**Kick-off: robot-shaped aroma air freshener for cars**

Our customer supplies dealer accessories to a large carmaker and renews the contract every year. It wants a small robot that stands on the dashboard and sprays fragrance from its mouth. Plan for 50,000 a year.

What it needs:

- A glossy black head with a dark face, two antennae that wobble as the car moves, and heart-shaped eyes that light up in colour and vanish when off. Each renewal may bring different eyes, while the rest must stay as it is.
- 50 ml of water-based fragrance. The customer's refill and shipping caps fit a GPI 24-410 neck, so ours must be the same.
- Charging at 5 V through USB-C. Whatever puts the scent into the air gets 1 W. One charge should last eight hours of driving, with a two-second burst every minute.
- No more than 75 mm across and 135 mm high, antennae included, and 250 g filled.
- It stands loose on a level dashboard, with no fixings, and must not tip under braking at 0.7 g, whether full or nearly empty.
- The driver changes to another scent by hand, without tools, and the old one must not linger.
- People will close the container with up to 0.8 N m and push the button with up to 30 N. Neither may break anything.
- If it is knocked over, no liquid may reach the electrics.

We make small consumer goods. We have a toolroom, plastics and press shops, painting and printing, and an assembly hall. Our regular suppliers cover castings, turned parts, wire goods, rubber, textiles, glass, electronics, batteries and packaging.

Please come back with a layout and the reasoning behind it.

**Design reasoning**

**What keeps it standing**

I start with tipping, because a head on a bottle is top-heavy. I expect the head and its contents to weigh about 56 g, centred 68 mm above the dashboard. In a blown plastic bottle of 15 g, the empty robot's centre of mass would lie 55 mm up. On a foot of 28 mm radius it would tip at 28/55 = 0.5 g. That fails.

A thick glass bottle of 106 g, centred at 15.5 mm, brings the centre down to (106 × 15.5 + 56 × 68)/165 = 33 mm, so it tips at 0.85 g. Glass also bears any fragrance. I choose a squat bottle, 65 mm across and 29 mm to the shoulder, with the 24-410 neck. Its base is hollowed for a tacky silicone pad, 56 mm across, which has to stop it sliding.

**From bottle to mouth on 1 W**

A heater loses at once. A two-second burst is 2 J, and water takes about 2.4 kJ a gram to evaporate, so it gives less than 1 mg. A fan over a soaked pad goes on smelling between bursts. A piezo disc that shakes a plate of 7 µm holes makes droplets without boiling anything and stops when switched off. I take a bought 16 mm disc, 107 kHz, rated 1.5 W.

The disc could sit right behind the mouth, but then the wick needs a long arm or a joint. The wick must come out downwards, through an opening that stays inside the bottle's 16 mm bore, or the seal on the lip is lost. So the disc stands 6.5 mm ahead of the bottle's axis, and a level funnel carries the mist the last 13.6 mm.

One piece of felt, 4 × 4 mm, runs from just above the bottle's floor to the mesh. A coil spring behind it (0.2 mm wire, 3 mm mean diameter, 6 turns, about 0.09 N/mm) is compressed by 4 mm and presses with about 0.36 N. If the felt shrinks by 1 mm, 0.27 N is left. Wick, spring, tube and gasket snap in and pull out together, so all the fibre is renewed with the scent.

What gets wet in normal use is polypropylene, silicone, glass, steel, felt or the disc's glazed ceramic, and the window is copolyester. ABS stays dry, except that a weeping bottle can wet the neck, and drips from the mouth the chin. Fragrance can crack stressed ABS, so the pressed-on neck must become polypropylene or be proved in it. A silicone ring seals the disc's wet side. On the mist side it has a lip on the ceramic and a collar round the funnel, so drips leave by the mouth.

Air has to replace the liquid. It comes up the bottle's thread, along a 0.5 mm groove over the gasket and down through a hole in it. The roof over the gasket has no opening into the dry part of the head, but its snapped rim is only a tight fit, and liquid could creep past it. So a silicone ring, 0.7 mm wide and 1 mm high, lies on a ledge in the threaded collar, and the roof's stepped rim squeezes it by 0.2 mm. There is no valve, so a bottle on its side can weep; most of it should run out under the neck.

**Closing the bottle**

The 24-410 thread could be moulded into the carrier that holds the atomiser, but a full-depth thread there needs an unscrewing core. I make it a separate collar, open at both ends, with a single turn. Two plain cores can form that. It snaps over the carrier's roof with a 0.5 mm bead, and the neck's band, pressed round it, keeps the bead shut.

The 0.8 N m goes from the hand into the shells and through two ears 39 mm apart, 21 N each, into the carrier's 2.2 mm bulkhead, where bending reaches about 7 MPa. The bulkhead turns the collar by two slots: about 30 N on 2.2 mm² each, or 14 MPa, roughly half of polypropylene's yield. The thread's pull is at most about 0.8/(0.2 × 0.0237) = 170 N. Over the bead's 36 mm² that is 5 MPa. The silicone ring adds little: 0.2 × 1.7 MPa × 35 mm² = 12 N. Above it the roof's rim is 0.8 mm thick and bends at about 13 MPa, which glass-filled polypropylene bears easily.

**One dry board, two glowing eyes**

A single level board lies above the disc and the wick. It reaches the eyes, the button and the charging port, and saves a second board behind the face. Its lamps shine down into two white hoods, whose sloping floors turn the light forward through milky film. Lamps, charger, converter and driver have still to be modelled on the board.

The hearts could be printed on the window. I pierce them in a black foil behind it instead, 55 dots each, where nothing rubs. New eyes then need only a new foil, and the smoked window hides the dots when the lamps are off.

The button has a free way of 0.4 mm, clicks at 0.65 mm, and at 0.95 mm its skirt lands on the shell's screw wells. The switch has then used 0.55 of its 0.75 mm, so the shell takes the 30 N of a push in the middle.

For 1 W in the disc, its driver needs about 2.2 W. Fed straight from the cell, it would leave the disc perhaps 0.8 W when the cell is nearly empty. So a step-up converter on the board holds the driver at 5 V, and the driver is set for 1 W there. At 90% efficiency the cell gives 2.2/0.9 = 2.44 W, which is 0.66 A at 3.7 V and 0.81 A at 3 V.

Eight hours of bursts take 0.66 A × 2 s × 480 = 176 mAh. A 300 mAh pouch cell, 31.5 × 20 × 6 mm, leaves 124 mAh, or 15 mA on average, for lamps and controller. It is taped into the rear shell, behind the closed wall round the wick.

**Glossy shells, antennae without bearings**

At 50,000 a year the plastic pieces are injection moulded. The head parts into front and rear halves that draw straight apart and close round the neck's lugs, the button and the antenna roots. Walls are 1.8 mm with 1° of draft. The front bosses all stand behind the face window and are cored from there, so they leave no sink marks on the gloss. Films, felt and pad are die-cut, the foil is stamped, and the three seals are pressed in silicone.

Each antenna is a ball on an open coil of 0.4 mm stainless wire, glued at both ends. The coil is bearing and return in one. I estimate 1.5 N mm per radian and a sway near 8 Hz. At 30° the wire sees about 0.8 N mm, or 125 MPa, which is little for spring steel. The balls knock if both lean in by 21°, and the coils allow 30°. To clear that, each root must move out by 3.2 mm; this is still open.

**Putting it together**

The core comes first: collar, its ring, carrier, disc in its ring, retainer, board, disc plug, neck, spring and button. The button hooks under the board, so nothing jumps out. The front shell gets funnel, foil, window, films and hoods, then the core and the antennae. The cell's plug goes in and four screws close the back. The two plugs differ in size, so they can't be swapped. The antennae are glued to the front shell only, and the cell's leads have a loop, so the back still comes off for repair. The wick goes in last, from below.

**Against the brief**

- 50,000 a year: the processes suit it; assembly time is not costed.
- New eyes: met, by changing the foil, as long as the pattern stays inside the 9.7 mm light openings.
- Dark face, eyes that light in colour and vanish, wobbling antennae: to be tested on samples.
- Glossy head: not shown. Ribs of 1.2 mm or more can sink the 1.8 mm wall and must be thinned.
- Spray from the mouth: to be tested. If the felt can't lift the last liquid 56 mm, it needs finer fibre.
- 50 ml: met. It stands 18 mm deep in a room of 21 mm. The wick ends 1.2 mm above the floor, so about 3 ml stays behind.
- Charging at 5 V: to be tested, once the charger is on the board.
- 24-410 neck and USB-C port: met. The bought neck has a 23.7 mm thread of 3.175 mm pitch. The port's recess, 12.8 × 7 mm, takes a full-size plug.
- 1 W: to be tested from a full cell to an empty one. I expect it throughout, since the driver always gets its 5 V, and the 0.81 A this takes from a nearly empty cell is within the plug's 1 A.
- Eight hours: to be tested, since the lamps' current is not settled.
- Size: met, 120 of 135 mm high and 66 of 75 mm across with an antenna swung out.
- Mass: met on the estimate, 165 g dry and 215 g filled, of 250 g.
- Braking at 0.7 g: met by calculation, 0.85 g when empty and more when full. The pad's grip is to be tested.
- Changing scent by hand: the pull that frees the wick's snap arms has still to be worked out. A film stays on disc and funnel, so lingering scent is to be tested. If it lingers, both must come out by hand too. A clogged mesh means opening the head.
- 0.8 N m: met by calculation when cool, worst at the collar's slots: 14 MPa against about 30. Polypropylene weakens on a hot dashboard, so the slots must be recalculated for that.
- 30 N on the button: to be tested for marks where the skirt lands, and with pushes on the front edge, since only the rear shell stops the skirt. If those bottom the switch, the front bosses must stop it too.
- Knocked over: to be tested. The liquid's way out avoids the electrics, and a silicone ring seals the roof's rim in the collar. It can still wet the dashboard until the vent gets a valve. The ring pushes back with only about 12 N, but whether the bead snaps home over it has to be tried.

One weakness lies outside the brief. A dashboard in summer sun can pass 60 °C, which is more than pouch cells usually bear. The robot should not stay in a parked car in the heat, yet drivers will leave it there, and an overheated cell can catch fire. Safety in a hot car is therefore missed. The pouch must give way to a rechargeable cell whose maker allows the highest temperature measured in the head on a sunlit dashboard; it may need more room in the rear shell. That temperature has to be measured first, and then a cell found that bears it, gives 0.81 A for two seconds and lasts the eight hours. The model below still lacks this cell, and it can't be released until the cell is in.

design.py (build123d, millimetres) builds the pieces and their assembly, and ends with product, the parts list, where each made piece names the folder of its shop programs. Its other words: bodies: what moves as one, the first standing still; joins: how the copies of a body hold; joints: a tree, each at 0 in the pose drawn; after: joints that move first; holds_by: the pair that keeps a setting, or hand, or load; flexible: thin and springy; stops: copies that meet at the end of a range; followers: pushed along until they touch; springs: their two ends; cables: drawn only; order: each copy with the way it comes from, and how far; show: about six seconds of the product at work; comes_out: pulls right out; flexes: a piece that bends as the hinge; yearly: how many are made in a year; spec: the ratings, loads, sizes and flows of such a product; lead: screwed in along its way; drives: what moves each axis. Part 1 of 2:

FILE: design.py
"""Robot-shaped fragrance diffuser: a head with a piezo mesh atomiser, screwed onto a 50 ml glass bottle."""

import functools
import math

from build123d import *


# Bottle, from the floor
TANK_D, TANK_H, TANK_EDGE, TANK_FOOT_EDGE = 65, 29, 3, 2.5
TANK_WALL, TANK_FLOOR = 3, 5
TANK_SEAM_Z, SHOULDER_SEAM_Z, FOOT_SEAM_Z, SEAM_W = 25.3, 26.3, 1.6, 0.2  # the mould's lines
PIP_D, PIP_H = 8, 0.6
HEEL_Z, PAD_D, PAD_T = 0.5, 56, 1  # the glass stands this clear of the floor, on a pad in its hollow base
THREAD_D, THREAD_ROOT_D, THREAD_PITCH = 23.7, 21.5, 3.175  # GPI 24-410 neck finish
THREAD_TURNS, THREAD_CREST, THREAD_FLANK, FINISH_H, FINISH_BORE, LIP_LAND = 2, 0.8, 30, 16.4, 16, 1.7
LIP_Z = TANK_H + FINISH_H
THREAD_Z = LIP_Z - LIP_LAND - THREAD_TURNS * THREAD_PITCH  # where its lower end lies

# Head. Its centre is the origin of the shells and of all that they hold.
HEAD_Z = 68.5
HEAD = (30, 24, 23.5)  # half width, crown, chin
HEAD_FULL = (2.55, 3)  # fullness of the outline above and below: 2 is an ellipse
HEAD_BULGE = (3.6, 3.4, 4.6)  # fullness from front to back at the cheek, crown and chin
FRONT, BACK, BACK_DOME = 21, 23.7, 24
FRONT_ROWS = (0.17, 0.34, 0.5, 0.64, 0.76, 0.86, 0.94, 1)
BACK_ROWS = (0.15, 0.3, 0.45, 0.58, 0.7, 0.8, 0.88, 0.94, 0.975, 0.992, 1)
WALL, DRAFT, RIB_DRAFT, LEAD_IN = 1.8, 1, 0.6, 0.3
PLAY, SLIP, ROOM = 0.1, 0.15, 0.3  # a side: where a piece is located, where it slides in, where it only passes
LIP_H, LIP_FROM_X = 1.2, 19  # locating lip on both cheeks

# Face, eyes and mouth
FACE = (22.3, 17.6, 17.2)  # half width, top, bottom
FACE_FULL, FACE_LAND, FACE_EDGE = (3.15, 3.3), 0.7, 0.25
FACE_T, MASK_T, MASK_INSET, DIFFUSER_T, FLOOR_T = 1.45, 0.2, 0.8, 0.5, 1.4
LEDGE_Y = -FRONT + FACE_T
FLOOR_Y = LEDGE_Y + MASK_T + PLAY / 2
FLOOR_BACK_Y = FLOOR_Y + FLOOR_T
EYE_X, EYE_Z, DOT_D, DOT_PITCH = 11.6, 4.7, 0.75, 1.05
HEART = (".oo...oo.", "oooo.oooo", "ooooooooo", "ooooooooo", "ooooooooo", ".ooooooo.", "..ooooo..", "...ooo...", "....o....")
WINDOW, WINDOW_R, DIFFUSER_W, HOOD_WALL, HOOD_DEPTH, HOOD_RISE = 12.4, 1, 12.1, 1.2, 7.3, 7.3
MOUTH_Z, MOUTH_D, MOUTH_BORE, MOUTH_PROUD, THROAT_D = -6.5, 10.6, 8.8, 0.3, 4.5
THROAT_Y, FUNNEL_WALL, FUNNEL_HOLE_D, NOZZLE_FLANGE_D, NOZZLE_FLANGE_T, NOZZLE_GRIP = -7.7, 1.2, 11, 12.6, 0.7, 0.08

# Neck
NECK_D, NECK_TOP_D, NECK_GAP = 39, 31.2, 0.5
NECK_Z, NECK_TOP_Z, NECK_WALL = TANK_H + NECK_GAP - HEAD_Z, -18, 1.6
LUG_X, LUG_W, LUG_T, LUG_RIB_X = 18.2, 6, 1.6, 17.5
BAND_H, BAND_GRIP, FORK_X, FORK_W, FORK_H = 2.8, 0.08, 15, 1.8, 1.8  # its seat on the thread cap, and the forks that clock it on the carrier

# Antennae and button
ROOT_X, ROOT_Z, ANTENNA_LEAN, BALL_D, BALL_REACH = 11.4, 23.1, 11, 15.5, 20.9
SPRING_D, SPRING_WIRE, SPRING_PITCH, SPRING_L = 2.9, 0.4, 0.75, 21
SOCKET_D, SOCKET_DEPTH, SOCKET_RIB_T, SOCKET_RIB_GAP = 3, 4, 1.2, 1.8
PLUG_D, PLUG_H, BALL_CORE_D = 8.4, 5.2, 7.8
BUTTON_D, BUTTON_FLANGE_D, BUTTON_FLANGE_T, BUTTON_STEM_D = 9, 14, 1.2, 2.8
BUTTON_GAP, BUTTON_OVERTRAVEL = 0.4, 0.3  # play over the switch; the way after its click until the skirt lands on the upper screw wells
LEG_Y, LEG_W, LEG_T, HOOK, HOOK_H, LEG_SLOT = 7, 2.4, 1.1, 0.6, 1.5, (4.6, 2.2)  # two legs hook it under the board
RETURN_D, RETURN_WIRE, RETURN_COILS, RETURN_FREE_L = 4.5, 0.3, 6, 10.5  # the button's spring
SWAY = 30  # what the springs bear

# Screws: thread-forming 1.7 x 8
SCREW_D, SCREW_L, SCREW_HEAD_D, SCREW_HEAD_H = 1.7, 8, 3.2, 1.4
PILOT_D, PILOT_DEPTH, CLEAR_D, BOSS_D, BOSS_CORE_D = 1.35, 8, 2, 4.2, 2.4
WELL_D, WELL_BORE, WELL_FLOOR, SPIGOT_D = 5.8, 3.8, 1.2, 3
UPPER_SCREW, LOWER_SCREW = (7, 14), (19.5, -8.5)  # x, z
RETAINER_SCREW_X, BOARD_SCREW_X = 12.9, 13.5

# Gasket and thread cap
GASKET_D, GASKET_T, GASKET_SQUEEZE, GASKET_HUB_D, GASKET_HUB_H, GASKET_GRIP = 21.6, 2, 0.5, 11, 2, 0.5
ROOF_Z = LIP_Z + GASKET_T - GASKET_SQUEEZE - HEAD_Z
CAP_BORE, CAP_MINOR_D, CAP_TURNS = 24.1, 22, 0.97  # GPI 24-410 closure
CAP_D, CAP_DEPTH, CAP_BEAD, CAP_BEAD_H = 27.8, 12.8, 0.5, 0.4
CAP_THREAD_Z = THREAD_Z - HEAD_Z - THREAD_CREST - (THREAD_D - CAP_MINOR_D) / 2 * math.tan(math.radians(THREAD_FLANK)) - 0.04  # it bears under the bottle's thread

# Carrier and atomiser
ROOF_D, ROOF_RIM, ROOF_T = 25.3, 1.6, 2.7
RIM_STEP, RIM_STEP_H, RIM_RING_W, RIM_RING_H = 0.85, 0.8, 0.7, 1  # the step under the roof's rim, and the ring that seals it on the cap's ledge
SILL_Z = ROOF_Z + ROOF_RIM  # the bulkhead stands on the roof, out to its rim
CAP_SLOT = NECK_TOP_Z - SILL_Z + PLAY  # the cap's slots for it run through the bead
PLATE_T, PLATE_TOP_Z, PROP_W = 2.2, 3.5, 3
VENT_W, VENT_H, VENT_ROOM_D, GASKET_VENT_R, GASKET_VENT_D = 0.5, 0.5, 15.8, 6.9, 1.3
COLUMN_W, COLUMN_R, COLUMN_WALL = 11.8, 3.6, 1.4
SEAT_D, SEAT_Y, SEAT_DEPTH, SEAT_WALL = 19.2, -5.4, 3, 1.4
RING_D, RING_BORE, RING_T, RING_EDGE, RING_BEAD_R, RING_BEAD_D = 19, 13, 2.3, 0.9, 7.4, 1.3
RING_WEB, RING_LIP_R, RING_LIP_PRESS, RING_COLLAR_D, RING_COLLAR_BORE, RING_COLLAR_H = 0.5, 4.35, 0.2, 9, 6.4, 1.1
DISC_D, DISC_STEEL_T, DISC_CERAMIC_T, DISC_CERAMIC_BORE, DIMPLE_D, DIMPLE_H = 16, 0.1, 0.6, 8, 3.6, 0.3
DISC_T = DISC_STEEL_T + DISC_CERAMIC_T
DISC_Y = SEAT_Y - (SEAT_DEPTH - DISC_T) / 2  # its wet face
RETAINER_Y, RETAINER_T, LEAD_R, LEAD_HOLE_D = SEAT_Y - SEAT_DEPTH, 2.4, 5.55, 1.8

# Wick, its spring and its tube
WICK_T, WICK_FOOT_Z, NOSE_H, NOSE_TOP, NOSE_RAMP, NOSE_STEP_Y, HEEL_Y, HEEL_LIP = 4, 6.2, 4.2, 3.1, 1.1, -3.7, 0.2, 0.6
STEP_Z = MOUTH_Z - 5.2  # where the wick's nose rests on the tube
PRESSER_D, PRESSER_WIRE, PRESSER_COILS, PRESSER_L, PRESSER_FREE_L, PEG_L = 3.2, 0.2, 6, 4.8, 8.8, 1.1  # 0.4 N on the mesh, 0.3 N when the wick has shrunk by 1
HOLDER_W, HOLDER_DEPTH, HOLDER_Y, HOLDER_R, HOLDER_PLAY = 7.4, 10, 1.1, 2.4, 0.2
HOLDER_TOP_Z, CHANNEL_W, CHANNEL_Y = MOUTH_Z + 3.7, 4.5, (-2.6, 3.8)
ARM_Y, ARM_ROOT_Z, BARB, BARB_Z = (-1.5, 2.5), -13.5, 0.6, -5.2  # two snap arms; each catches 0.4 deep
KEY_FRONT, KEY_REAR, KEY_R, KEY_H = 10.2, 8.8, 2, 1.4
RAMP_Y, RAMP_H = -7.3, 5.1  # in the socket: it eases the nose back, past the disc's seat
WAIST_W, WAIST_DEPTH, BORE_R, COLLAR_D, COLLAR_H = 3.8, 6, 1, 9.4, 2.5
STUB_D, STUB_TIP_D, STUB_TIP_H, STUB_Z = 8, 6.8, 1.2, 18.8  # the tube's end inside the bottle
SOCKET_TOP_Z = HOLDER_TOP_Z + 0.4

# Board, cell and bought electrics
BOARD_W, BOARD_T, BOARD_TOP_Z, BOARD_FRONT_Y, BOARD_REAR_Y, BOARD_CORNER = 34, 1, 10.5, -16.4, 21.3, 5
BOARD_Z = BOARD_TOP_Z - BOARD_T  # the face that carries the parts looks down
LAMP_Y = -13.8
USB_W, USB_H, USB_L, USB_MOUTH_W, USB_MOUTH_H = 8.94, 3.26, 6.8, 8.34, 2.56  # USB Type-C receptacle
USB_Y, USB_LEG_X, USB_LEG_Y = 19.1, 4.32, (-3, 0.8)
USB_Z = BOARD_Z - USB_H / 2
PORT_W, PORT_H, PORT_RECESS_W, PORT_RECESS_H, PORT_RECESS_R, PORT_Y = 9.4, 3.7, 12.8, 7, 0.6, 22.7  # takes a USB Type-C overmould of 12.35 x 6.5
SWITCH_W, SWITCH_BODY_H, SWITCH_H, SWITCH_KNOB_D = 6, 3.5, 5, 3.5
SWITCH_CLICK, SWITCH_TRAVEL = 0.25, 0.75  # its soft plunger gives 0.5 more after the click
BUTTON_STROKE = round(BUTTON_GAP + SWITCH_CLICK + BUTTON_OVERTRAVEL, 2)  # the shell stops the button before the switch would bottom
CELL_L, CELL_W, CELL_T, CELL_GUARD_L, CELL_Z = 31.5, 20, 6, 4.5, -5.6
CELL_SHELF_W, CELL_SHELF_Y = 12, 14
CELL_BED_Y, CELL_RIB_PITCH, TAPE_L, TAPE_W, TAPE_T, TAPE_R = 18.5, 5, 22, 16, 1, 1.5
CELL_SOCKET, CELL_SOCKET_AT, CELL_PIN_PITCH = (4.25, 4.2, 3.4), (14, 8.5), 1.25  # Molex PicoBlade, two ways
DISC_SOCKET, DISC_SOCKET_AT, DISC_PIN_PITCH = (4, 4.25, 2.9), (-13.5, -6.5), 1  # JST SH, two ways
PLUG_OUT, PLUG_GRIP, SOCKET_WALL = 1.5, 0.04, 0.45

ON_BASE = (Align.CENTER, Align.CENTER, Align.MIN)
UNDER = (Align.CENTER, Align.CENTER, Align.MAX)


def lean(length, angle=RIB_DRAFT):
    """What a face with draft gains over that length."""
    return abs(length) * math.tan(math.radians(angle))


def across(y, looks=-1):
    """The upright plane at y, looking forward (-1) or back (1)."""
    return Plane((0, y, 0), x_dir=(-looks, 0, 0), z_dir=(0, looks, 0))


def pair(x, z):
    return [(-x, z), (x, z)]


def oval(size, full, inset=0.0):
    """A superellipse of half width, top and bottom."""
    wide, top, bottom = (s - inset for s in size)
    points = []
    for k in range(32):
        c, s = math.cos(k * math.pi / 16), math.sin(k * math.pi / 16)
        high, n = (top, full[0]) if s > 0 else (bottom, full[1])
        r = (abs(c) ** n + abs(s) ** n) ** (-1 / n)
        points.append((wide * r * c, high * r * s))
    return Face(Wire([Edge.make_spline(points, periodic=True, parameters=list(range(33)))]))


def head_section(side, deep, inset):
    """The head's outline at that distance before (-1) or behind (1) the parting, inset from the skin."""
    size = []
    for whole, at_face, n in zip(HEAD, FACE, HEAD_BULGE):
        rest = (at_face + FACE_LAND + lean(FRONT, DRAFT)) / whole
        dome = (BACK_DOME if side > 0 else FRONT / (1 - rest**n) ** (1 / n)) - inset
        size.append((whole - inset) * (1 - (max(deep, 0) / dome) ** n) ** (1 / n) - deep * lean(1, DRAFT))
    blend = min((HEAD[0] - inset - size[0]) / (HEAD[0] - FACE[0] - FACE_LAND), 1) * (side < 0)
    return across(side * deep) * oval(size, [a + (b - a) * blend for a, b in zip(HEAD_FULL, FACE_FULL)])


@functools.cache
def head_half(side, inset=0.0):
    """The front (-1) or rear (1) half of the head as a solid. An inset one is a room, and runs on past the parting."""
    rows, depth = (BACK_ROWS, BACK - inset) if side > 0 else (FRONT_ROWS, FRONT - inset * (FRONT + FLOOR_BACK_Y) / WALL)
    start = -inset * (LIP_H + 0.8) / WALL
    return Solid.make_loft([head_section(side, deep, inset).outer_wire() for deep in (start, *(depth * row for row in rows))])


def antenna_root(side):
    return Location((side * ROOT_X, 0, ROOT_Z), (0, side * ANTENNA_LEAN, 0))


def neck_radius(z):
    return (NECK_D + (NECK_TOP_D - NECK_D) * (z - NECK_Z) / (NECK_TOP_Z - NECK_Z)) / 2


def lip_outline(inset, from_x):
    with BuildSketch() as outline:
        add(oval(HEAD, HEAD_FULL, inset))
        Rectangle(2 * from_x, 3 * HEAD[1], mode=Mode.SUBTRACT)
    return across(0, 1) * outline.sketch


def shell_ribs(side):
    """In both shells: two ribs under each antenna, and one for each lug of the neck."""
    grow = 2 * lean(FRONT)
    with BuildPart() as ribs:
        with BuildSketch(across(side * FRONT, -side)):
            for s in (-1, 1):
                with Locations(Location((s * ROOT_X, ROOT_Z), -s * ANTENNA_LEAN)):
                    with Locations(pair((SOCKET_RIB_GAP + SOCKET_RIB_T) / 2, 0)):
                        Rectangle(SOCKET_RIB_T + grow, 2 * (SOCKET_DEPTH + 1) + grow)
            with Locations(pair(LUG_RIB_X, NECK_TOP_Z - 2)):
                Rectangle(SOCKET_RIB_T + grow, 7 + grow)
        extrude(amount=FRONT, taper=RIB_DRAFT)
    return ribs.part


def parting_holes():
    """What the two shells close round: the neck with its lugs, the button and the springs."""
    with BuildPart() as holes:
        with Locations((0, 0, NECK_Z)):
            Cone(NECK_D / 2 + PLAY, NECK_TOP_D / 2 + PLAY, NECK_TOP_Z - NECK_Z, align=ON_BASE)
        with Locations((0, 0, NECK_TOP_Z - LUG_T / 2)):
            Box(2 * (LUG_X + ROOM), LUG_W + 2 * SLIP, LUG_T + 2 * PLAY)
        with Locations((0, 0, HEAD[1])):
            Cylinder(BUTTON_D / 2 + SLIP, 3 * WALL)
        with Locations(antenna_root(-1), antenna_root(1)):
            Cylinder(SOCKET_D / 2, 2 * SOCKET_DEPTH)
    return holes.part


def funnel_radius(y):
    """Inside the mouth."""
    return THROAT_D / 2 + (MOUTH_BORE - THROAT_D) / 2 * (y - THROAT_Y) / (-FRONT - THROAT_Y)


def half_section(points):
    """A closed outline of (radius, z), to be revolved about Z."""
    return Plane.XZ * Face(Wire.make_polygon(points))


def mouth_section(points):
    """A closed outline of (radius, y), to be revolved about the mouth's axis."""
    return Pos(0, 0, MOUTH_Z) * Face(Wire.make_polygon(points))


def thread_bead(crest, foot, z, turns):
    """A right-handed ridge that starts at height z on the +X side, from the radius of its foot to that of its crest."""
    top, base = THREAD_CREST / 2, THREAD_CREST / 2 + lean(crest - foot, THREAD_FLANK)
    path = Edge.make_helix(THREAD_PITCH, turns * THREAD_PITCH, crest, center=(0, 0, z))
    return Solid.sweep(half_section([(foot, z - base), (crest, z - top), (crest, z + top), (foot, z + base)]), Wire([path]), is_frenet=True)


def pilot_hole():
    """The cored hole of a screw, with lead-in and draft, running along +Z."""
    mouth, floor = (PILOT_D + lean(PILOT_DEPTH)) / 2, (PILOT_D - lean(PILOT_DEPTH)) / 2
    with BuildPart() as hole:
        revolve(half_section([(0, 0), (PILOT_D / 2 + LEAD_IN, 0), (mouth, LEAD_IN), (floor, PILOT_DEPTH), (0, PILOT_DEPTH)]))
    return hole.part


def key_outline(gap=0.0):
    """The trapezoid that lets the wick tube in one way only, and stops it."""
    front, rear, deep = KEY_FRONT / 2 + gap, KEY_REAR / 2 + gap, HOLDER_DEPTH / 2 + gap
    face = Face(Wire.make_polygon([(-front, -deep), (front, -deep), (rear, deep), (-rear, deep)]))
    return Pos(0, HOLDER_Y, ROOF_Z) * face.fillet_2d(KEY_R + gap, face.vertices())


def holder(top_z, gap=0.0):
    """The wick tube's upper part as a solid with draft; with a gap, its socket."""
    with BuildPart() as solid:
        for z in (ROOF_Z + KEY_H - LEAD_IN, top_z):
            grow = gap - lean(z - ROOF_Z - KEY_H + LEAD_IN)
            with BuildSketch(Plane((0, HOLDER_Y, z))):
                RectangleRounded(HOLDER_W + 2 * grow, HOLDER_DEPTH + 2 * grow, HOLDER_R + grow)
        loft()
    return solid.part


MOUTH_AXIS = Axis((0, 0, MOUTH_Z), (0, 1, 0))
SHELL_SCREWS = ((pair(*UPPER_SCREW), 0), (pair(*LOWER_SCREW), PLATE_T / 2))  # places, and how far the bosses stop short of the parting: the lower two clamp the carrier


def eye_windows():
    with BuildSketch() as windows:
        with Locations(pair(EYE_X, EYE_Z)):
            RectangleRounded(WINDOW, WINDOW, WINDOW_R)
    return windows.sketch


def make_front_shell():
    ribs, holes, lip = shell_ribs(-1) & head_half(-1, WALL / 2), parting_holes(), lip_outline((WALL + PLAY) / 2, LIP_FROM_X)
    windows, pilot = across(FLOOR_Y) * eye_windows(), pilot_hole()
    with BuildPart() as shell:
        add(head_half(-1))
        extrude(lip, LIP_H, dir=(0, 1, 0))
        add(head_half(-1, WALL), mode=Mode.SUBTRACT)
        add(ribs)
        add(holes, mode=Mode.SUBTRACT)
        extrude(across(LEDGE_Y) * oval(FACE, FACE_FULL, -SLIP), FRONT, dir=(0, -1, 0), mode=Mode.SUBTRACT)  # recess for the face
        extrude(across(FLOOR_Y) * oval(FACE, FACE_FULL, MASK_INSET - PLAY), FACE_T, dir=(0, -1, 0), mode=Mode.SUBTRACT)  # pocket for the mask
        extrude(windows, FLOOR_T, dir=(0, 1, 0), mode=Mode.SUBTRACT)
        with Locations(across(FLOOR_Y, 1)), Locations((0, MOUTH_Z)):  # the nozzle's way and the seat of its flange
            Cylinder(FUNNEL_HOLE_D / 2, FLOOR_T, align=ON_BASE, mode=Mode.SUBTRACT)
            Cylinder(NOZZLE_FLANGE_D / 2 + ROOM, NOZZLE_FLANGE_T, align=ON_BASE, mode=Mode.SUBTRACT)
        for spots, short in SHELL_SCREWS:  # bosses, cored from behind the face
            long, tip = -FLOOR_BACK_Y - short, (PLATE_T - PLAY - short if short else 0)
            core = tip - PILOT_DEPTH - FLOOR_T - FLOOR_Y
            with Locations(across(-short)), Locations(spots):
                Cone(BOSS_D / 2, BOSS_D / 2 + lean(long), long, align=ON_BASE)
            if short:  # a spigot locates the carrier
                with Locations(across(tip)), Locations(spots):
                    Cone(SPIGOT_D / 2 - 0.15, SPIGOT_D / 2, short + tip, align=ON_BASE)
            with Locations(across(tip)), Locations(spots):
                add(pilot, mode=Mode.SUBTRACT)
            with Locations(across(FLOOR_Y, 1)), Locations(spots):
                Cone(BOSS_CORE_D / 2, BOSS_CORE_D / 2 - lean(core), core, align=ON_BASE, mode=Mode.SUBTRACT)
    return shell.part


def rear_fittings():
    """Screw wells and the cell's bed, before they are trimmed to the shell."""
    with BuildPart() as fittings:
        for spots, short in SHELL_SCREWS:
            with Locations(across(short, 1)), Locations(spots):
                Cone(WELL_D / 2, WELL_D / 2 + lean(BACK), BACK, align=ON_BASE)
        with BuildSketch(across(BACK)):
            with Locations((0, CELL_Z)), GridLocations(CELL_RIB_PITCH, 0, 5, 1):
                Rectangle(1 + 2 * lean(BACK - CELL_BED_Y), TAPE_W)
        extrude(amount=BACK - CELL_BED_Y, taper=RIB_DRAFT)
        with BuildSketch(across(BACK)):  # shelves under and over the cell; the upper one backs the USB socket
            with Locations((0, CELL_Z)), GridLocations(0, CELL_W + 2.2, 1, 2):
                Rectangle(CELL_SHELF_W, 1 + 2 * lean(BACK - CELL_SHELF_Y))
        extrude(amount=BACK - CELL_SHELF_Y, taper=RIB_DRAFT)
    return fittings.part


def make_rear_shell():
    mid_wall, holes, rebate = head_half(1, WALL / 2), parting_holes(), lip_outline((WALL - PLAY) / 2, LIP_FROM_X - 0.3)
    ribs, fittings = shell_ribs(1) & mid_wall, rear_fittings() & mid_wall
    with BuildPart() as shell:
        add(head_half(1))
        add(head_half(1, WALL), mode=Mode.SUBTRACT)
        extrude(rebate, LIP_H + 0.2, dir=(0, 1, 0), mode=Mode.SUBTRACT)
        add(ribs)
        add(fittings)
        add(holes, mode=Mode.SUBTRACT)
        for spots, short in SHELL_SCREWS:
            with Locations(across(short + WELL_FLOOR, 1)), Locations(spots):
                Cone(WELL_BORE / 2, WELL_BORE / 2 + lean(BACK), BACK, align=ON_BASE, mode=Mode.SUBTRACT)
                Cylinder(CLEAR_D / 2, WELL_FLOOR, align=UNDER, mode=Mode.SUBTRACT)
        with BuildSketch(across(PORT_Y, 1)):  # the charging port
            with Locations((0, USB_Z)):
                SlotOverall(PORT_W, PORT_H)
        extrude(amount=-WALL, mode=Mode.SUBTRACT)
        with BuildSketch(across(PORT_Y, 1)):
            with Locations((0, USB_Z)):
                RectangleRounded(PORT_RECESS_W, PORT_RECESS_H, PORT_RECESS_R)
        extrude(amount=WALL, mode=Mode.SUBTRACT)
    return shell.part


def make_face_panel():  # a smoked window over the eyes, tight on the mouth's ring
    with BuildPart() as panel:
        extrude(across(-FRONT) * oval(FACE, FACE_FULL), FACE_T, dir=(0, 1, 0))
        with Locations(across(-FRONT, 1)), Locations((0, MOUTH_Z)):
            Cylinder((MOUTH_D - NOZZLE_GRIP) / 2, FACE_T, align=ON_BASE, mode=Mode.SUBTRACT)
        fillet(panel.faces().sort_by(Axis.Y)[0].edges(), FACE_EDGE)
    return panel.part


def make_mouth_nozzle():  # a round-edged ring and the funnel behind it; its flange and its end, which plugs into the disc ring
    ring_r, ring_y, back_y = (MOUTH_D - MOUTH_BORE) / 4, -FRONT - MOUTH_PROUD, FLOOR_Y + NOZZLE_FLANGE_T
    with BuildPart() as nozzle:
        with BuildSketch(Plane.XY.offset(MOUTH_Z)):
            with BuildLine():
                Polyline((MOUTH_BORE / 2, ring_y + ring_r), (THROAT_D / 2, THROAT_Y), (THROAT_D / 2 + FUNNEL_WALL - LEAD_IN, THROAT_Y), (THROAT_D / 2 + FUNNEL_WALL, THROAT_Y - 0.4),
                         (funnel_radius(back_y) + FUNNEL_WALL, back_y), (NOZZLE_FLANGE_D / 2, back_y), (NOZZLE_FLANGE_D / 2, FLOOR_Y), (MOUTH_D / 2, FLOOR_Y), (MOUTH_D / 2, ring_y + ring_r))
                ThreePointArc((MOUTH_D / 2, ring_y + ring_r), (MOUTH_D / 2 - ring_r, ring_y), (MOUTH_BORE / 2, ring_y + ring_r))
            make_face()
        revolve(axis=MOUTH_AXIS)
    return nozzle.part


def heart_dots(x):
    middle = (len(HEART) - 1) / 2
    return [(x + (k - middle) * DOT_PITCH, EYE_Z + (middle - row) * DOT_PITCH) for row, line in enumerate(HEART) for k, mark in enumerate(line) if mark == "o"]


def make_eye_mask():
    with BuildPart() as mask:
        with BuildSketch():
            add(oval(FACE, FACE_FULL, MASK_INSET))
            with Locations((0, MOUTH_Z)):
                Circle(FUNNEL_HOLE_D / 2, mode=Mode.SUBTRACT)
            with Locations(heart_dots(-EYE_X) + heart_dots(EYE_X)):
                Circle(DOT_D / 2, mode=Mode.SUBTRACT)
        extrude(amount=MASK_T)
    return mask.part


def make_diffuser():
    with BuildPart() as diffuser:
        with BuildSketch():
            RectangleRounded(DIFFUSER_W, DIFFUSER_W, WINDOW_R)
        extrude(amount=DIFFUSER_T)
    return diffuser.part


HOOD_W = WINDOW - 2 * SLIP
HOOD_NOSE_Y, HOOD_REAR_Y, HOOD_SILL_Z = FLOOR_Y + DIFFUSER_T, FLOOR_BACK_Y + HOOD_DEPTH, EYE_Z - HOOD_W / 2 + HOOD_WALL


def lamp_chambers():
    """The rooms behind the eyes, with floors that slope up to the lamps."""
    with BuildPart() as chambers:
        with BuildSketch(across(HOOD_NOSE_Y, 1)):
            with Locations(pair(EYE_X, EYE_Z)):
                RectangleRounded(HOOD_W - 2 * HOOD_WALL, HOOD_W - 2 * HOOD_WALL, 0.4)
        extrude(amount=HOOD_REAR_Y - HOOD_NOSE_Y, taper=RIB_DRAFT)
        with BuildSketch(Plane.YZ):
            Polygon((FLOOR_BACK_Y, HOOD_SILL_Z), (HOOD_REAR_Y, HOOD_SILL_Z), (HOOD_REAR_Y, HOOD_SILL_Z + HOOD_RISE), (HOOD_REAR_Y - 0.6, HOOD_SILL_Z + HOOD_RISE), align=None)
        extrude(amount=HEAD[0], both=True, mode=Mode.SUBTRACT)
    return chambers.part


def make_light_baffle():  # two white hoods that turn the lamps' light forward
    chambers, under = lamp_chambers(), HOOD_SILL_Z - HOOD_WALL - PLAY
    with BuildPart() as baffle:
        with BuildSketch(across(FLOOR_BACK_Y, 1)) as hoods:
            with Locations(pair(EYE_X, EYE_Z)):
                RectangleRounded(HOOD_W, HOOD_W, WINDOW_R)
        extrude(amount=HOOD_DEPTH, taper=RIB_DRAFT)
        extrude(hoods.sketch, HOOD_NOSE_Y - FLOOR_BACK_Y)
        chamfer(baffle.edges().group_by(Axis.Y)[0], 0.2)
        with BuildSketch(across(FLOOR_BACK_Y, 1)):  # the bridge bears on the shell
            with Locations((0, EYE_Z + 1)):
                Rectangle(2 * EYE_X, WINDOW / 2)
        extrude(amount=HOOD_WALL + 0.2)
        add(chambers, mode=Mode.SUBTRACT)
        with BuildSketch(Plane.YZ):  # the underside follows the slope; the step on top clears the board
            Polygon((FLOOR_BACK_Y + 0.6, under), (HOOD_REAR_Y, under), (HOOD_REAR_Y, under + HOOD_RISE), align=None)
            Polygon((BOARD_FRONT_Y - ROOM, BOARD_Z - ROOM), (HOOD_REAR_Y, BOARD_Z - 0.5), (HOOD_REAR_Y, EYE_Z + WINDOW), (BOARD_FRONT_Y - ROOM, EYE_Z + WINDOW), align=None)
        extrude(amount=HEAD[0], both=True, mode=Mode.SUBTRACT)
    return baffle.part


def make_neck():
    foot, top, band = NECK_D / 2, NECK_TOP_D / 2, (CAP_D - BAND_GRIP) / 2
    band_z, jaw = NECK_TOP_Z - BAND_H, PLATE_T / 2 + PLAY
    with BuildPart() as neck:  # its band locks the thread cap's bead and shuts the head from below
        revolve(half_section([(foot - NECK_WALL, NECK_Z), (foot, NECK_Z), (top, NECK_TOP_Z), (band + LEAD_IN, NECK_TOP_Z), (band, NECK_TOP_Z - LEAD_IN), (band - lean(BAND_H - LEAD_IN, DRAFT), band_z),
                              (neck_radius(band_z - 1) - NECK_WALL, band_z - 1)]))
        fillet(neck.edges().filter_by(GeomType.CIRCLE).sort_by(SortBy.RADIUS)[-1], 0.4)
        with BuildSketch(Plane.XY.offset(NECK_TOP_Z)):  # lugs
            Rectangle(2 * LUG_X, LUG_W)
            chamfer(vertices(), 0.5)
            Circle(band + LEAD_IN, mode=Mode.SUBTRACT)
        extrude(amount=-LUG_T)
        chamfer(neck.edges().filter_by(Axis.X).filter_by_position(Axis.Z, NECK_TOP_Z - LUG_T - 0.01, NECK_TOP_Z - LUG_T + 0.01), LEAD_IN)
        with BuildSketch(*[Plane.YZ.offset(x) for x in (-FORK_X - FORK_W / 8, FORK_X + FORK_W / 8)]):  # forks
            Polygon((jaw, NECK_TOP_Z), (LUG_W / 2, NECK_TOP_Z), (LUG_W / 2 - LEAD_IN, NECK_TOP_Z + FORK_H), (jaw + 0.5, NECK_TOP_Z + FORK_H), (jaw, NECK_TOP_Z + FORK_H - 0.7), align=None)
            mirror(about=Plane.YZ)
        extrude(amount=FORK_W / 2, both=True)
    return neck.part


def make_thread_cap():  # open at both ends and snapped onto the carrier's roof, so that two plain cores form a thread of full depth
    rim_z, bore, groove, outer = ROOF_Z - CAP_DEPTH, CAP_BORE / 2, ROOF_D / 2, CAP_D / 2
    bead, bead_z, waist_z = groove - CAP_BEAD, ROOF_Z + ROOF_RIM, CAP_THREAD_Z + CAP_TURNS * THREAD_PITCH / 2
    with BuildPart() as cap:
        revolve(half_section([(bore + 0.4, rim_z), (outer - lean(NECK_TOP_Z - rim_z, DRAFT), rim_z), (outer, NECK_TOP_Z), (groove + 0.2, NECK_TOP_Z), (bead, bead_z + CAP_BEAD_H), (bead - 0.02, bead_z),
                              (groove, bead_z), (groove - lean(ROOF_RIM, DRAFT), ROOF_Z), (bore + lean(ROOF_Z - waist_z), ROOF_Z), (bore, waist_z), (bore + lean(waist_z - rim_z), rim_z + 0.3)]))
        add(thread_bead(CAP_MINOR_D / 2, bore + 0.3, CAP_THREAD_Z, CAP_TURNS))
        with Locations((0, 0, NECK_TOP_Z)):  # the carrier's bulkhead stands in these slots and turns the cap
            Box(2 * CAP_D, PLATE_T + 2 * PLAY, CAP_SLOT, align=UNDER, mode=Mode.SUBTRACT)
    return cap.part


def make_rim_ring():  # drawn free: it lies on the thread cap's ledge, and the carrier's roof squeezes it by 0.2
    outer = (ROOF_D - PLAY) / 2
    with BuildPart() as ring:
        revolve(half_section([(outer - RIM_RING_W, 0), (outer, 0), (outer, RIM_RING_H), (outer - RIM_RING_W, RIM_RING_H)]))
    return ring.part


def tube_socket():
    """The carrier's hollow, from below: the key, the wick tube's socket and the ramp for the wick's nose."""
    front, socket = HOLDER_Y - HOLDER_DEPTH / 2 - HOLDER_PLAY, holder(SOCKET_TOP_Z, HOLDER_PLAY)
    with BuildPart() as room:
        extrude(key_outline(HOLDER_PLAY), KEY_H, dir=(0, 0, 1))
        add(socket)
        with BuildSketch(Plane.YZ):
            Polygon((RAMP_Y, ROOF_Z), (0, ROOF_Z), (0, ROOF_Z + RAMP_H), (front + 0.1, ROOF_Z + RAMP_H), align=None)
        extrude(amount=CHANNEL_W / 2, both=True)
    return room.part


def nose_window():
    """From the disc's seat into the socket: the way for the wick's nose, and the two ledges on which the tube's barbs catch."""
    ledge_z, wide = BARB_Z + 0.1, HOLDER_W + 2 * BARB + 0.4
    with BuildPart() as window:
        with BuildSketch(across(SEAT_Y, 1)):
            with Locations((0, STEP_Z - ROOM)):
                Rectangle(CHANNEL_W + 0.3, ledge_z - STEP_Z + 2 * ROOM, align=(Align.CENTER, Align.MIN))
        extrude(amount=SEAT_WALL + 0.9)
        with BuildSketch(across(SEAT_Y, 1)):
            with Locations((0, ledge_z - lean(SEAT_Y))):
                Rectangle(wide, SOCKET_TOP_Z - ledge_z + 0.2, align=(Align.CENTER, Align.MIN))
        extrude(amount=ARM_Y[1] + 0.5 - SEAT_Y, taper=RIB_DRAFT)
    return window.part


def wick_column():
    """The wall round the socket, from the back of the disc's seat rearward."""
    floor_y, rear_y, top_z = SEAT_Y + SEAT_WALL, HOLDER_Y + HOLDER_DEPTH / 2 + HOLDER_PLAY + COLUMN_WALL, SOCKET_TOP_Z + COLUMN_WALL
    side = COLUMN_W / 2
    with BuildPart() as column:
        with BuildSketch(Plane.XY.offset(ROOF_Z)):
            Polygon((-side, 0), (side, 0), (side - lean(rear_y, DRAFT), rear_y), (lean(rear_y, DRAFT) - side, rear_y), align=None)
            fillet(vertices().group_by(Axis.Y)[-1], COLUMN_R)
        extrude(amount=top_z - ROOF_Z)
        with BuildSketch(across(0)):
            with Locations((0, top_z)):
                Rectangle(COLUMN_W, top_z - MOUTH_Z + SEAT_D / 2 + 0.3, align=(Align.CENTER, Align.MAX))
        extrude(amount=-floor_y, taper=-DRAFT)
        split(bisect_by=Plane(Location((0, 0, top_z), (-DRAFT, 0, 0))), keep=Keep.BOTTOM)
    return column.part


def make_carrier():
    tower, room, window, pilot = wick_column(), tube_socket(), nose_window(), pilot_hole()
    column, roof, seat = COLUMN_W / 2, ROOF_D / 2, SEAT_D / 2
    top_z = SOCKET_TOP_Z + COLUMN_WALL
    ear_x, ear_z = LOWER_SCREW
    cup, floor_y, tab_x = seat + SEAT_WALL, SEAT_Y + SEAT_WALL, FORK_X + FORK_W / 2
    with BuildPart() as carrier:
        with BuildSketch(across(0)):  # the bulkhead with its ears, and the prop under the switch
            Polygon((0, SILL_Z), (CAP_D / 2 - ROOM, SILL_Z), (CAP_D / 2 - ROOM, NECK_TOP_Z), (tab_x, NECK_TOP_Z), (tab_x, NECK_TOP_Z + 2.8), (ear_x + 1, ear_z - 2.5), (ear_x + 1, ear_z + 2.5),
                    (BOARD_SCREW_X + 1, 0), (BOARD_SCREW_X + 1, PLATE_TOP_Z), (PROP_W / 2, PLATE_TOP_Z), (PROP_W / 2, BOARD_Z), (0, BOARD_Z), align=None)
            mirror(about=Plane.YZ)
            with Locations(pair(*LOWER_SCREW)):
                Circle(WELL_D / 2 + 0.3)
                Circle(SPIGOT_D / 2 + PLAY, mode=Mode.SUBTRACT)
        extrude(amount=PLATE_T / 2, both=True)
        with Locations(across(RETAINER_Y, 1)):  # the atomiser's cup and the retainer's bosses
            with Locations((0, MOUTH_Z)):
                Cone(cup, cup + lean(RETAINER_Y, DRAFT), -RETAINER_Y, align=ON_BASE)
            with Locations(pair(RETAINER_SCREW_X, MOUTH_Z)):
                Cone(BOSS_D / 2, BOSS_D / 2 + lean(RETAINER_Y), -RETAINER_Y, align=ON_BASE)
        with BuildSketch(Plane.XY.offset(ROOF_Z)):  # under the cup, the wall round the socket's front and its ramp
            Polygon((0, 0), (0, RETAINER_Y), (CHANNEL_W / 2 + COLUMN_WALL, RETAINER_Y), (CHANNEL_W / 2 + COLUMN_WALL + 0.1, SEAT_Y), (column - 0.2, floor_y), (column, 0), align=None)
            mirror(about=Plane.YZ)
        extrude(amount=MOUTH_Z - ROOF_Z, dir=(0, 0, 1))
        with Locations(across(floor_y, 1)), Locations((0, MOUTH_Z)):
            Cone(seat, seat + lean(floor_y, DRAFT), PLATE_T - floor_y, align=ON_BASE, mode=Mode.SUBTRACT)
        revolve(half_section([(0, ROOF_Z), (roof - RIM_STEP, ROOF_Z), (roof - RIM_STEP, ROOF_Z + RIM_STEP_H), (roof - 0.1, ROOF_Z + RIM_STEP_H), (roof, ROOF_Z + RIM_STEP_H + 0.1), (roof, ROOF_Z + ROOF_RIM), (roof - CAP_BEAD - PLAY, ROOF_Z + ROOF_RIM), (0, ROOF_Z + ROOF_T)]))  # the roof that shuts the bottle
        add(tower)
        with BuildSketch(across(floor_y, 1)):  # a rib takes the prop's load down to the column
            with Locations((0, top_z - 0.5)):
                Rectangle(COLUMN_WALL, MOUTH_Z + seat + 1 - top_z, align=(Align.CENTER, Align.MIN))
        extrude(amount=PLATE_T / 2 - floor_y, taper=RIB_DRAFT)
        with Locations([(x, 0, BOARD_Z) for x in (-BOARD_SCREW_X, BOARD_SCREW_X)]):  # posts for the board
            Cylinder(BOSS_D / 2, PILOT_DEPTH + 1.4, align=UNDER)
            add(pilot, rotation=(180, 0, 0), mode=Mode.SUBTRACT)
        with Locations(across(RETAINER_Y, 1)), Locations(pair(RETAINER_SCREW_X, MOUTH_Z)):
            add(pilot, mode=Mode.SUBTRACT)
        revolve(mouth_section([(0, SEAT_Y), (seat, SEAT_Y), (seat, RETAINER_Y + 0.3), (seat + 0.3, RETAINER_Y), (0, RETAINER_Y)]), MOUTH_AXIS, mode=Mode.SUBTRACT)  # the seat
        add(room, mode=Mode.SUBTRACT)
        add(window, mode=Mode.SUBTRACT)
        with Locations((0, 0, ROOF_Z)):  # air comes up the bottle's thread, and by this groove and room over the gasket to its hole; the head stays shut off
            Cylinder(VENT_ROOM_D / 2, VENT_H, align=ON_BASE, mode=Mode.SUBTRACT)
            Box(VENT_W, CAP_BORE / 2 - 0.2, VENT_H, align=(Align.CENTER, Align.MIN, Align.MIN), mode=Mode.SUBTRACT)
    return carrier.part


def make_disc_retainer():
    with BuildPart() as retainer:
        with BuildSketch():
            Circle(SEAT_D / 2 + SEAT_WALL)
            SlotCenterToCenter(2 * RETAINER_SCREW_X, BOSS_D + 0.8)
            fillet(vertices().filter_by(lambda v: 9 < abs(v.X) < 11 and abs(v.Y) > 1), 1.5)
            with Locations(pair(RETAINER_SCREW_X, 0)):
                Circle(CLEAR_D / 2, mode=Mode.SUBTRACT)
            Circle(RING_COLLAR_D / 2 + ROOM, mode=Mode.SUBTRACT)  # the funnel and the ring's collar pass here
            with Locations((0, LEAD_R - 1.5)):  # way out for the disc's leads
                RectangleRounded(3, 5, 0.8, mode=Mode.SUBTRACT)
        extrude(amount=RETAINER_T)
    return retainer.part


def make_disc_ring():  # drawn free: the retainer squeezes each bead by 0.3
    web, collar, bore, lip_z = SEAT_DEPTH / 2, RING_COLLAR_D / 2, RING_COLLAR_BORE / 2, DISC_T / 2 - RING_LIP_PRESS
    with BuildPart() as ring:
        with BuildSketch(Plane.XZ):
            with Locations((RING_BORE / 2, 0)):  # the rim grips the disc lightly and seals its wet side
                Rectangle((RING_D - RING_BORE) / 2, RING_T, align=(Align.MIN, Align.CENTER))
            fillet(vertices().group_by(Axis.X)[-1], RING_EDGE)
            with Locations((RING_BEAD_R, RING_T / 2), (RING_BEAD_R, -RING_T / 2)):
                Circle(RING_BEAD_D / 2)
            Rectangle(DISC_D, DISC_T, mode=Mode.SUBTRACT)
            Polygon((RING_BEAD_R, web - RING_WEB), (RING_BEAD_R, web), (collar, web), (collar, web + RING_COLLAR_H), (bore + 0.5, web + RING_COLLAR_H), (bore, web + RING_COLLAR_H - 0.5), (bore, web - RING_WEB),
                    (RING_LIP_R - 0.4, web - RING_WEB), (RING_LIP_R - 0.15, lip_z), (RING_LIP_R + 0.15, lip_z), (RING_LIP_R + 0.3, web - RING_WEB), align=None)  # collar on the funnel, lip on the disc: drips can only leave by the mouth
        revolve()
        with Locations((0, LEAD_R, web)):  # the leads leave outside the lip, where it is dry
            Cylinder(LEAD_HOLE_D / 2, RING_WEB, align=UNDER, mode=Mode.SUBTRACT)
    return ring.part


def make_mesh_disc():
    with BuildPart() as disc:
        Cylinder(DISC_D / 2, DISC_T, align=ON_BASE)
        with Locations((0, 0, DISC_STEEL_T)):
            Cylinder(DISC_CERAMIC_BORE / 2, DISC_CERAMIC_T, align=ON_BASE, mode=Mode.SUBTRACT)
        with BuildSketch(Plane.XZ):
            with BuildLine():
                Polyline((0, DISC_STEEL_T + DIMPLE_H), (0, DISC_STEEL_T), (DIMPLE_D / 2, DISC_STEEL_T))
                TangentArc((0, DISC_STEEL_T + DIMPLE_H), (DIMPLE_D / 2, DISC_STEEL_T), tangent=(1, 0))
            make_face()
        revolve()
    return disc.part


def wick_outline():
    """Seen from the side, as (y, z): the stem, the heel with the spring's seat, the nose with its two ramps, and the step that sets its depth."""
    half, foot_z, seat = WICK_T / 2, WICK_FOOT_Z - HEAD_Z, PRESSER_D / 2 + PLAY
    return [(-half, foot_z), (half, foot_z), (half, STEP_Z + 0.8), (HEEL_Y, MOUTH_Z - seat), (HEEL_Y, MOUTH_Z + seat), (HEEL_Y + HEEL_LIP, MOUTH_Z + seat + HEEL_LIP), (HEEL_Y + HEEL_LIP, MOUTH_Z + NOSE_TOP),
            (DISC_Y + NOSE_RAMP, MOUTH_Z + NOSE_TOP), (DISC_Y, MOUTH_Z + NOSE_H / 2), (DISC_Y, MOUTH_Z - NOSE_H / 2), (NOSE_STEP_Y, STEP_Z), (-half, STEP_Z)]


def make_wick():  # one piece from the bottle's floor to the mesh; the user fits and renews it with its tube
    with BuildPart() as wick:
        with BuildSketch(Plane.YZ):
            Polygon(*wick_outline(), align=None)
        extrude(amount=WICK_T / 2, both=True)
    return wick.part


def coil(outer, wire, length):
    with BuildPart() as spring:
        Cylinder(outer / 2, length, align=ON_BASE)
        Cylinder(outer / 2 - wire, length, align=ON_BASE, mode=Mode.SUBTRACT)
    return spring.part


def make_wick_spring():  # between the tube's post and the wick's heel: it keeps the nose on the mesh
    return coil(PRESSER_D, PRESSER_WIRE, PRESSER_L)


TUBE_END_Z, WAIST_Z, POST_Y = STUB_Z - HEAD_Z, ROOF_Z - WAIST_DEPTH, HEEL_Y + PRESSER_L


def tube_bore(side):
    """Above (1) or below (-1) the waist that grips the wick; above it, the wick is free to bend."""
    with BuildPart() as bore:
        with BuildSketch(Plane.XY.offset(WAIST_Z)):
            RectangleRounded(WAIST_W, WAIST_W, BORE_R)
        if side < 0:
            extrude(amount=WAIST_Z - TUBE_END_Z, dir=(0, 0, -1), taper=-RIB_DRAFT)
        else:
            with BuildSketch(Plane.XY.offset(ROOF_Z + KEY_H)):
                RectangleRounded(WICK_T + 0.3, WICK_T + 1, BORE_R)
            loft()
            with BuildSketch(Plane.XY.offset(ROOF_Z + KEY_H)):
                with Locations((0, sum(CHANNEL_Y) / 2)):
                    RectangleRounded(CHANNEL_W - lean(ROOF_Z), CHANNEL_Y[1] - CHANNEL_Y[0] - lean(ROOF_Z), 0.4)
            extrude(amount=SOCKET_TOP_Z - ROOF_Z, taper=-RIB_DRAFT)
    return bore.part


def tube_slits():
    """Cuts across the tube's upper part that leave a rest for the wick's nose, two snap arms and the spring's post."""
    front, rear, seat = CHANNEL_Y[0] - PLAY, CHANNEL_Y[1] + PLAY, PRESSER_D / 2 + 0.2
    with BuildPart() as slits:
        with BuildSketch(Plane.YZ):
            Polygon((-HOLDER_DEPTH, STEP_Z), (front, STEP_Z), (front, ARM_ROOT_Z), (ARM_Y[0], ARM_ROOT_Z), (ARM_Y[0], 0), (-HOLDER_DEPTH, 0), align=None)
            Polygon((ARM_Y[1], ARM_ROOT_Z), (rear, ARM_ROOT_Z), (rear, STEP_Z + 2), (POST_Y, MOUTH_Z - seat), (POST_Y, MOUTH_Z + seat), (HOLDER_DEPTH, MOUTH_Z + seat), (HOLDER_DEPTH, 0), (ARM_Y[1], 0), align=None)
        extrude(amount=HOLDER_W, both=True, taper=-RIB_DRAFT)
    return slits.part

def make_wick_tube():
    top, slits, upper, lower = holder(HOLDER_TOP_Z), tube_slits(), tube_bore(1), tube_bore(-1)
    stub, collar_z = STUB_D / 2, ROOF_Z - GASKET_T - GASKET_HUB_H
    arm = HOLDER_W / 2 - lean(BARB_Z - ROOF_Z - KEY_H)
    with BuildPart() as tube:
        revolve(half_section([(0, TUBE_END_Z), (STUB_TIP_D / 2, TUBE_END_Z), (STUB_TIP_D / 2, TUBE_END_Z + STUB_TIP_H), (stub, TUBE_END_Z + STUB_TIP_H), (stub, collar_z - COLLAR_H),
                              (COLLAR_D / 2, collar_z - 0.6), (COLLAR_D / 2, collar_z), (stub, collar_z), (stub, ROOF_Z), (0, ROOF_Z)]))  # the gasket sits between the collar and the key
        extrude(key_outline(), KEY_H, dir=(0, 0, 1))
        chamfer(tube.faces().sort_by(Axis.Z)[-1].edges(), LEAD_IN)
        add(top)
        with BuildSketch(across(ARM_Y[1] + ROOM)):  # barbs
            Polygon((arm - 0.3, BARB_Z), (arm, BARB_Z), (arm + BARB, BARB_Z + 0.5), (arm + BARB, BARB_Z + 0.8), (arm - 0.1, HOLDER_TOP_Z), (arm - 0.3, HOLDER_TOP_Z), align=None)
            mirror(about=Plane.YZ)
        extrude(amount=ARM_Y[1] - ARM_Y[0] + 2 * ROOM, dir=(0, -1, 0))
        add(slits, mode=Mode.SUBTRACT)
        with Locations(across(POST_Y + PLAY)), Locations((0, MOUTH_Z)):  # the spring's peg
            Cone(PRESSER_D / 2 - PRESSER_WIRE, PRESSER_D / 2 - PRESSER_WIRE - 0.2, PEG_L + PLAY, align=ON_BASE)
        add(upper, mode=Mode.SUBTRACT)
        add(lower, mode=Mode.SUBTRACT)
    return tube.part


def make_gasket():  # drawn free: it passes clear of the cap's thread, and the bottle's lip squeezes it by 0.5
    bore, hub, rim, end = (STUB_D - GASKET_GRIP) / 2, GASKET_HUB_D / 2, GASKET_D / 2, -GASKET_T - GASKET_HUB_H
    with BuildPart() as gasket:
        revolve(half_section([(bore + 0.3, 0), (rim - 0.3, 0), (rim, -GASKET_T / 2), (rim - 0.1, -GASKET_T), (hub, -GASKET_T), (hub - 0.3, end), (bore, end), (bore, -GASKET_T / 2)]))
        with Locations((0, -GASKET_VENT_R)):  # the vent: at any turn it opens into the room under the roof
            Cylinder(GASKET_VENT_D / 2, GASKET_T, align=UNDER, mode=Mode.SUBTRACT)
    return gasket.part


BUTTON_FLANGE_Z, BUTTON_STEM_Z = -WALL - 0.3, BOARD_TOP_Z + SWITCH_H + BUTTON_GAP - HEAD[1]  # from the crown
BUTTON_SKIRT_Z = UPPER_SCREW[1] + WELL_D / 2 + lean(WELL_D / 2) + BUTTON_STROKE - HEAD[1]
HOOK_Z = BOARD_Z - SLIP - HEAD[1]
LEG_SLOT_Y = LEG_Y + lean(HOOK_Z - BUTTON_SKIRT_Z) + SLIP - LEG_SLOT[1] / 2
RETURN_Z = BOARD_TOP_Z + SWITCH_BODY_H
RETURN_L = HEAD[1] - WALL - RETURN_Z


def make_button():
    cap, stem, low = BUTTON_D / 2, BUTTON_STEM_D / 2, BUTTON_FLANGE_Z - BUTTON_FLANGE_T
    skirt, slope = BUTTON_FLANGE_D / 2, lean(BUTTON_SKIRT_Z - BUTTON_FLANGE_Z, DRAFT)
    shank = LEG_Y + lean(HOOK_Z - BUTTON_SKIRT_Z)
    with BuildPart() as button:  # flange, skirt, stem and legs
        revolve(half_section([(0, 0), (cap, 0), (cap, BUTTON_FLANGE_Z), (skirt, BUTTON_FLANGE_Z), (skirt + slope, BUTTON_SKIRT_Z), (skirt + slope - BUTTON_FLANGE_T, BUTTON_SKIRT_Z),
                              (skirt - BUTTON_FLANGE_T, low), (cap - 1.1, low), (cap - 1.2, -WALL),
                              (stem, -WALL), (stem - lean(BUTTON_STEM_Z, DRAFT), BUTTON_STEM_Z + 0.3), (stem - 0.45, BUTTON_STEM_Z), (0, BUTTON_STEM_Z)]))
        fillet(button.faces().sort_by(Axis.Z)[-1].edges(), 0.3)
        fillet(button.edges().filter_by(GeomType.CIRCLE).filter_by_position(Axis.Z, -WALL - 0.01, -WALL + 0.01), 0.5)
        with BuildSketch(Plane.YZ):  # the hooks keep it on the board, against its spring, until the shells close
            Polygon((LEG_Y - LEG_T, BUTTON_SKIRT_Z), (LEG_Y, BUTTON_SKIRT_Z), (shank, HOOK_Z), (shank + HOOK, HOOK_Z), (shank + HOOK, HOOK_Z - 0.3), (shank - 0.3, HOOK_Z - HOOK_H),
                    (shank - LEG_T + 0.05, HOOK_Z - HOOK_H), align=None)
            mirror(about=Plane.YZ)
        extrude(amount=LEG_W / 2, both=True, dir=(1, 0, 0))
    return button.part


def make_button_spring():  # stands on the switch's body, round the plunger and the stem, and holds the button up to the crown
    return coil(RETURN_D, RETURN_WIRE, RETURN_L)


SPRING_END_Z = SPRING_L - SOCKET_DEPTH - BALL_REACH  # from the ball's centre
PLUG_TOP_Z = PLUG_H - BALL_D / 2


def make_ball():
    with BuildPart() as ball:
        Sphere(BALL_D / 2)
        with BuildSketch(Plane.XZ):  # cored from below
            core = BALL_CORE_D / 2
            with BuildLine():
                Polyline((0, core + 0.8), (0, -BALL_D / 2), (PLUG_D / 2 + lean(PLUG_H, DRAFT), -BALL_D / 2), (PLUG_D / 2, PLUG_TOP_Z), (core + lean(core, DRAFT), PLUG_TOP_Z), (core, 0.8))
                RadiusArc((core, 0.8), (0, core + 0.8), -core)
            make_face()
        revolve(mode=Mode.SUBTRACT)
    return ball.part


def make_ball_plug():  # closes the ball's core and takes the spring
    radius = PLUG_D / 2 - 0.03
    with BuildPart() as plug:
        Sphere(BALL_D / 2)
        with Locations((0, 0, PLUG_TOP_Z)):
            Cone(radius + lean(2 * PLUG_H, DRAFT), radius, 2 * PLUG_H, align=UNDER, mode=Mode.INTERSECT)
        chamfer(plug.faces().sort_by(Axis.Z)[-1].edges(), 0.15)
        with Locations((0, 0, SPRING_END_Z)):
            Cylinder(SOCKET_D / 2, BALL_D, align=UNDER, mode=Mode.SUBTRACT)
    return plug.part


def make_antenna_spring():
    return coil(SPRING_D, SPRING_WIRE, SPRING_L)


def make_bottle():
    outer, inner, root = TANK_D / 2, TANK_D / 2 - TANK_WALL, THREAD_ROOT_D / 2
    on_edges = ((SHOULDER_SEAM_Z, TANK_EDGE, TANK_H - TANK_EDGE), (FOOT_SEAM_Z, TANK_FOOT_EDGE, HEEL_Z + TANK_FOOT_EDGE))
    seams = [(outer, TANK_SEAM_Z), *[(outer - edge + math.sqrt(edge**2 - (z - centre) ** 2), z) for z, edge, centre in on_edges]]
    with BuildPart() as bottle:
        with BuildSketch(Plane.XZ):
            Polygon((0, PAD_T), (PAD_D / 2 + ROOM, PAD_T), (PAD_D / 2 + 1, HEEL_Z), (outer, HEEL_Z), (outer, TANK_H), (root, TANK_H),
                    (root, LIP_Z), (FINISH_BORE / 2, LIP_Z), (FINISH_BORE / 2, TANK_H - TANK_WALL), (inner, TANK_H - TANK_WALL), (inner, TANK_FLOOR),
                    (PIP_D / 2, TANK_FLOOR), (PIP_D / 2 - 1, TANK_FLOOR + PIP_H), (0, TANK_FLOOR + PIP_H), align=None)
            for corner, radius in (((outer, HEEL_Z), TANK_FOOT_EDGE), ((outer, TANK_H), TANK_EDGE), ((root, TANK_H), 1), ((FINISH_BORE / 2, TANK_H - TANK_WALL), 2), ((inner, TANK_H - TANK_WALL), 1.5), ((inner, TANK_FLOOR), 1.5)):
                fillet(vertices().sort_by_distance(corner)[0], radius)
            with Locations(seams):
                Rectangle(SEAM_W, SEAM_W, rotation=45, mode=Mode.SUBTRACT)
        revolve()
        add(thread_bead(THREAD_D / 2, root - 0.2, THREAD_Z, THREAD_TURNS))
    return bottle.part


def make_pad():  # tacky silicone: it clings to the glass and to the dashboard
    with BuildPart() as pad:
        Cylinder(PAD_D / 2, PAD_T, align=ON_BASE)
    return pad.part


def board_outline():
    side = BOARD_W / 2
    return [(-side, BOARD_FRONT_Y), (side, BOARD_FRONT_Y), (side, BOARD_REAR_Y - BOARD_CORNER), (side - 2 * BOARD_CORNER, BOARD_REAR_Y), (2 * BOARD_CORNER - side, BOARD_REAR_Y), (-side, BOARD_REAR_Y - BOARD_CORNER)]


def make_circuit_board():
    with BuildPart() as board:
        with BuildSketch():
            Polygon(*board_outline(), align=None)
            with Locations(pair(BOARD_SCREW_X, 0)):
                Circle(CLEAR_D / 2, mode=Mode.SUBTRACT)
            with Locations([spot for y in USB_LEG_Y for spot in pair(USB_LEG_X, USB_Y + y)]):
                SlotOverall(1.2, 0.6, rotation=90, mode=Mode.SUBTRACT)
            with Locations((0, -LEG_SLOT_Y), (0, LEG_SLOT_Y)):  # for the button's legs
                SlotOverall(*LEG_SLOT, mode=Mode.SUBTRACT)
        extrude(amount=BOARD_T)
    return board.part


def make_usb_socket():
    with BuildPart() as socket:
        with BuildSketch(across(USB_L / 2)):
            with Locations((0, USB_H / 2)):
                SlotOverall(USB_W, USB_H)
        extrude(amount=USB_L)
        with BuildSketch(across(USB_L / 2)):
            with Locations((0, USB_H / 2)):
                SlotOverall(USB_MOUTH_W, USB_MOUTH_H)
        extrude(amount=USB_L - 0.6, mode=Mode.SUBTRACT)
        with Locations((0, -0.6, USB_H / 2)):  # the tongue
            Box(6.7, USB_L - 1.2, 0.7)
        with Locations([(x, y, USB_H / 2) for leg in USB_LEG_Y for x, y in pair(USB_LEG_X, leg)]):
            Box(0.26, 0.8, USB_H / 2 + BOARD_T - 0.1, align=UNDER)
    return socket.part


def make_switch_body():
    with BuildPart() as body:
        Box(SWITCH_W, SWITCH_W, SWITCH_BODY_H, align=ON_BASE)
        with GridLocations(SWITCH_W + 1.5, 4.5, 2, 2):
            Box(1.5, 0.7, 0.3, align=ON_BASE)
        with Locations((0, 0, SWITCH_BODY_H)):
            Cylinder(SWITCH_KNOB_D / 2 + 0.05, 0.8 + SWITCH_TRAVEL, align=UNDER, mode=Mode.SUBTRACT)
    return body.part


def make_switch_plunger():
    with BuildPart() as plunger:
        with Locations((0, 0, SWITCH_H)):
            Cylinder(SWITCH_KNOB_D / 2, SWITCH_H - SWITCH_BODY_H + 0.8, align=UNDER)
        chamfer(plunger.faces().sort_by(Axis.Z)[-1].edges(), 0.15)
    return plunger.part


SOCKET_MOUTH_Y = 2.6  # from a wire socket's origin on the board


def wire_plug(size, grip):
    """A keyed two-way plug as it sits in its side-entry socket; with no grip, the room for it."""
    wide, deep, high = size
    with BuildPart() as plug:
        with Locations((0, SOCKET_MOUTH_Y + (PLUG_OUT - deep + 1) / 2, high / 2)):
            Box(wide - 2 * SOCKET_WALL + grip, deep - 1 + PLUG_OUT, high - 2 * SOCKET_WALL)
            with Locations((0, 0, high / 2 - SOCKET_WALL)):  # its key
                Box(1, deep - 1 + PLUG_OUT, 2 * SOCKET_WALL)
    return plug.part


def wire_socket(size):
    room = wire_plug(size, 0)
    with BuildPart() as socket:
        with Locations((0, SOCKET_MOUTH_Y - size[1] / 2)):
            Box(*size, align=ON_BASE)
        add(room, mode=Mode.SUBTRACT)
    return socket.part


def make_cell_socket():
    return wire_socket(CELL_SOCKET)


def make_cell_plug():
    return wire_plug(CELL_SOCKET, PLUG_GRIP)


def make_disc_socket():
    return wire_socket(DISC_SOCKET)


def make_disc_plug():
    return wire_plug(DISC_SOCKET, PLUG_GRIP)
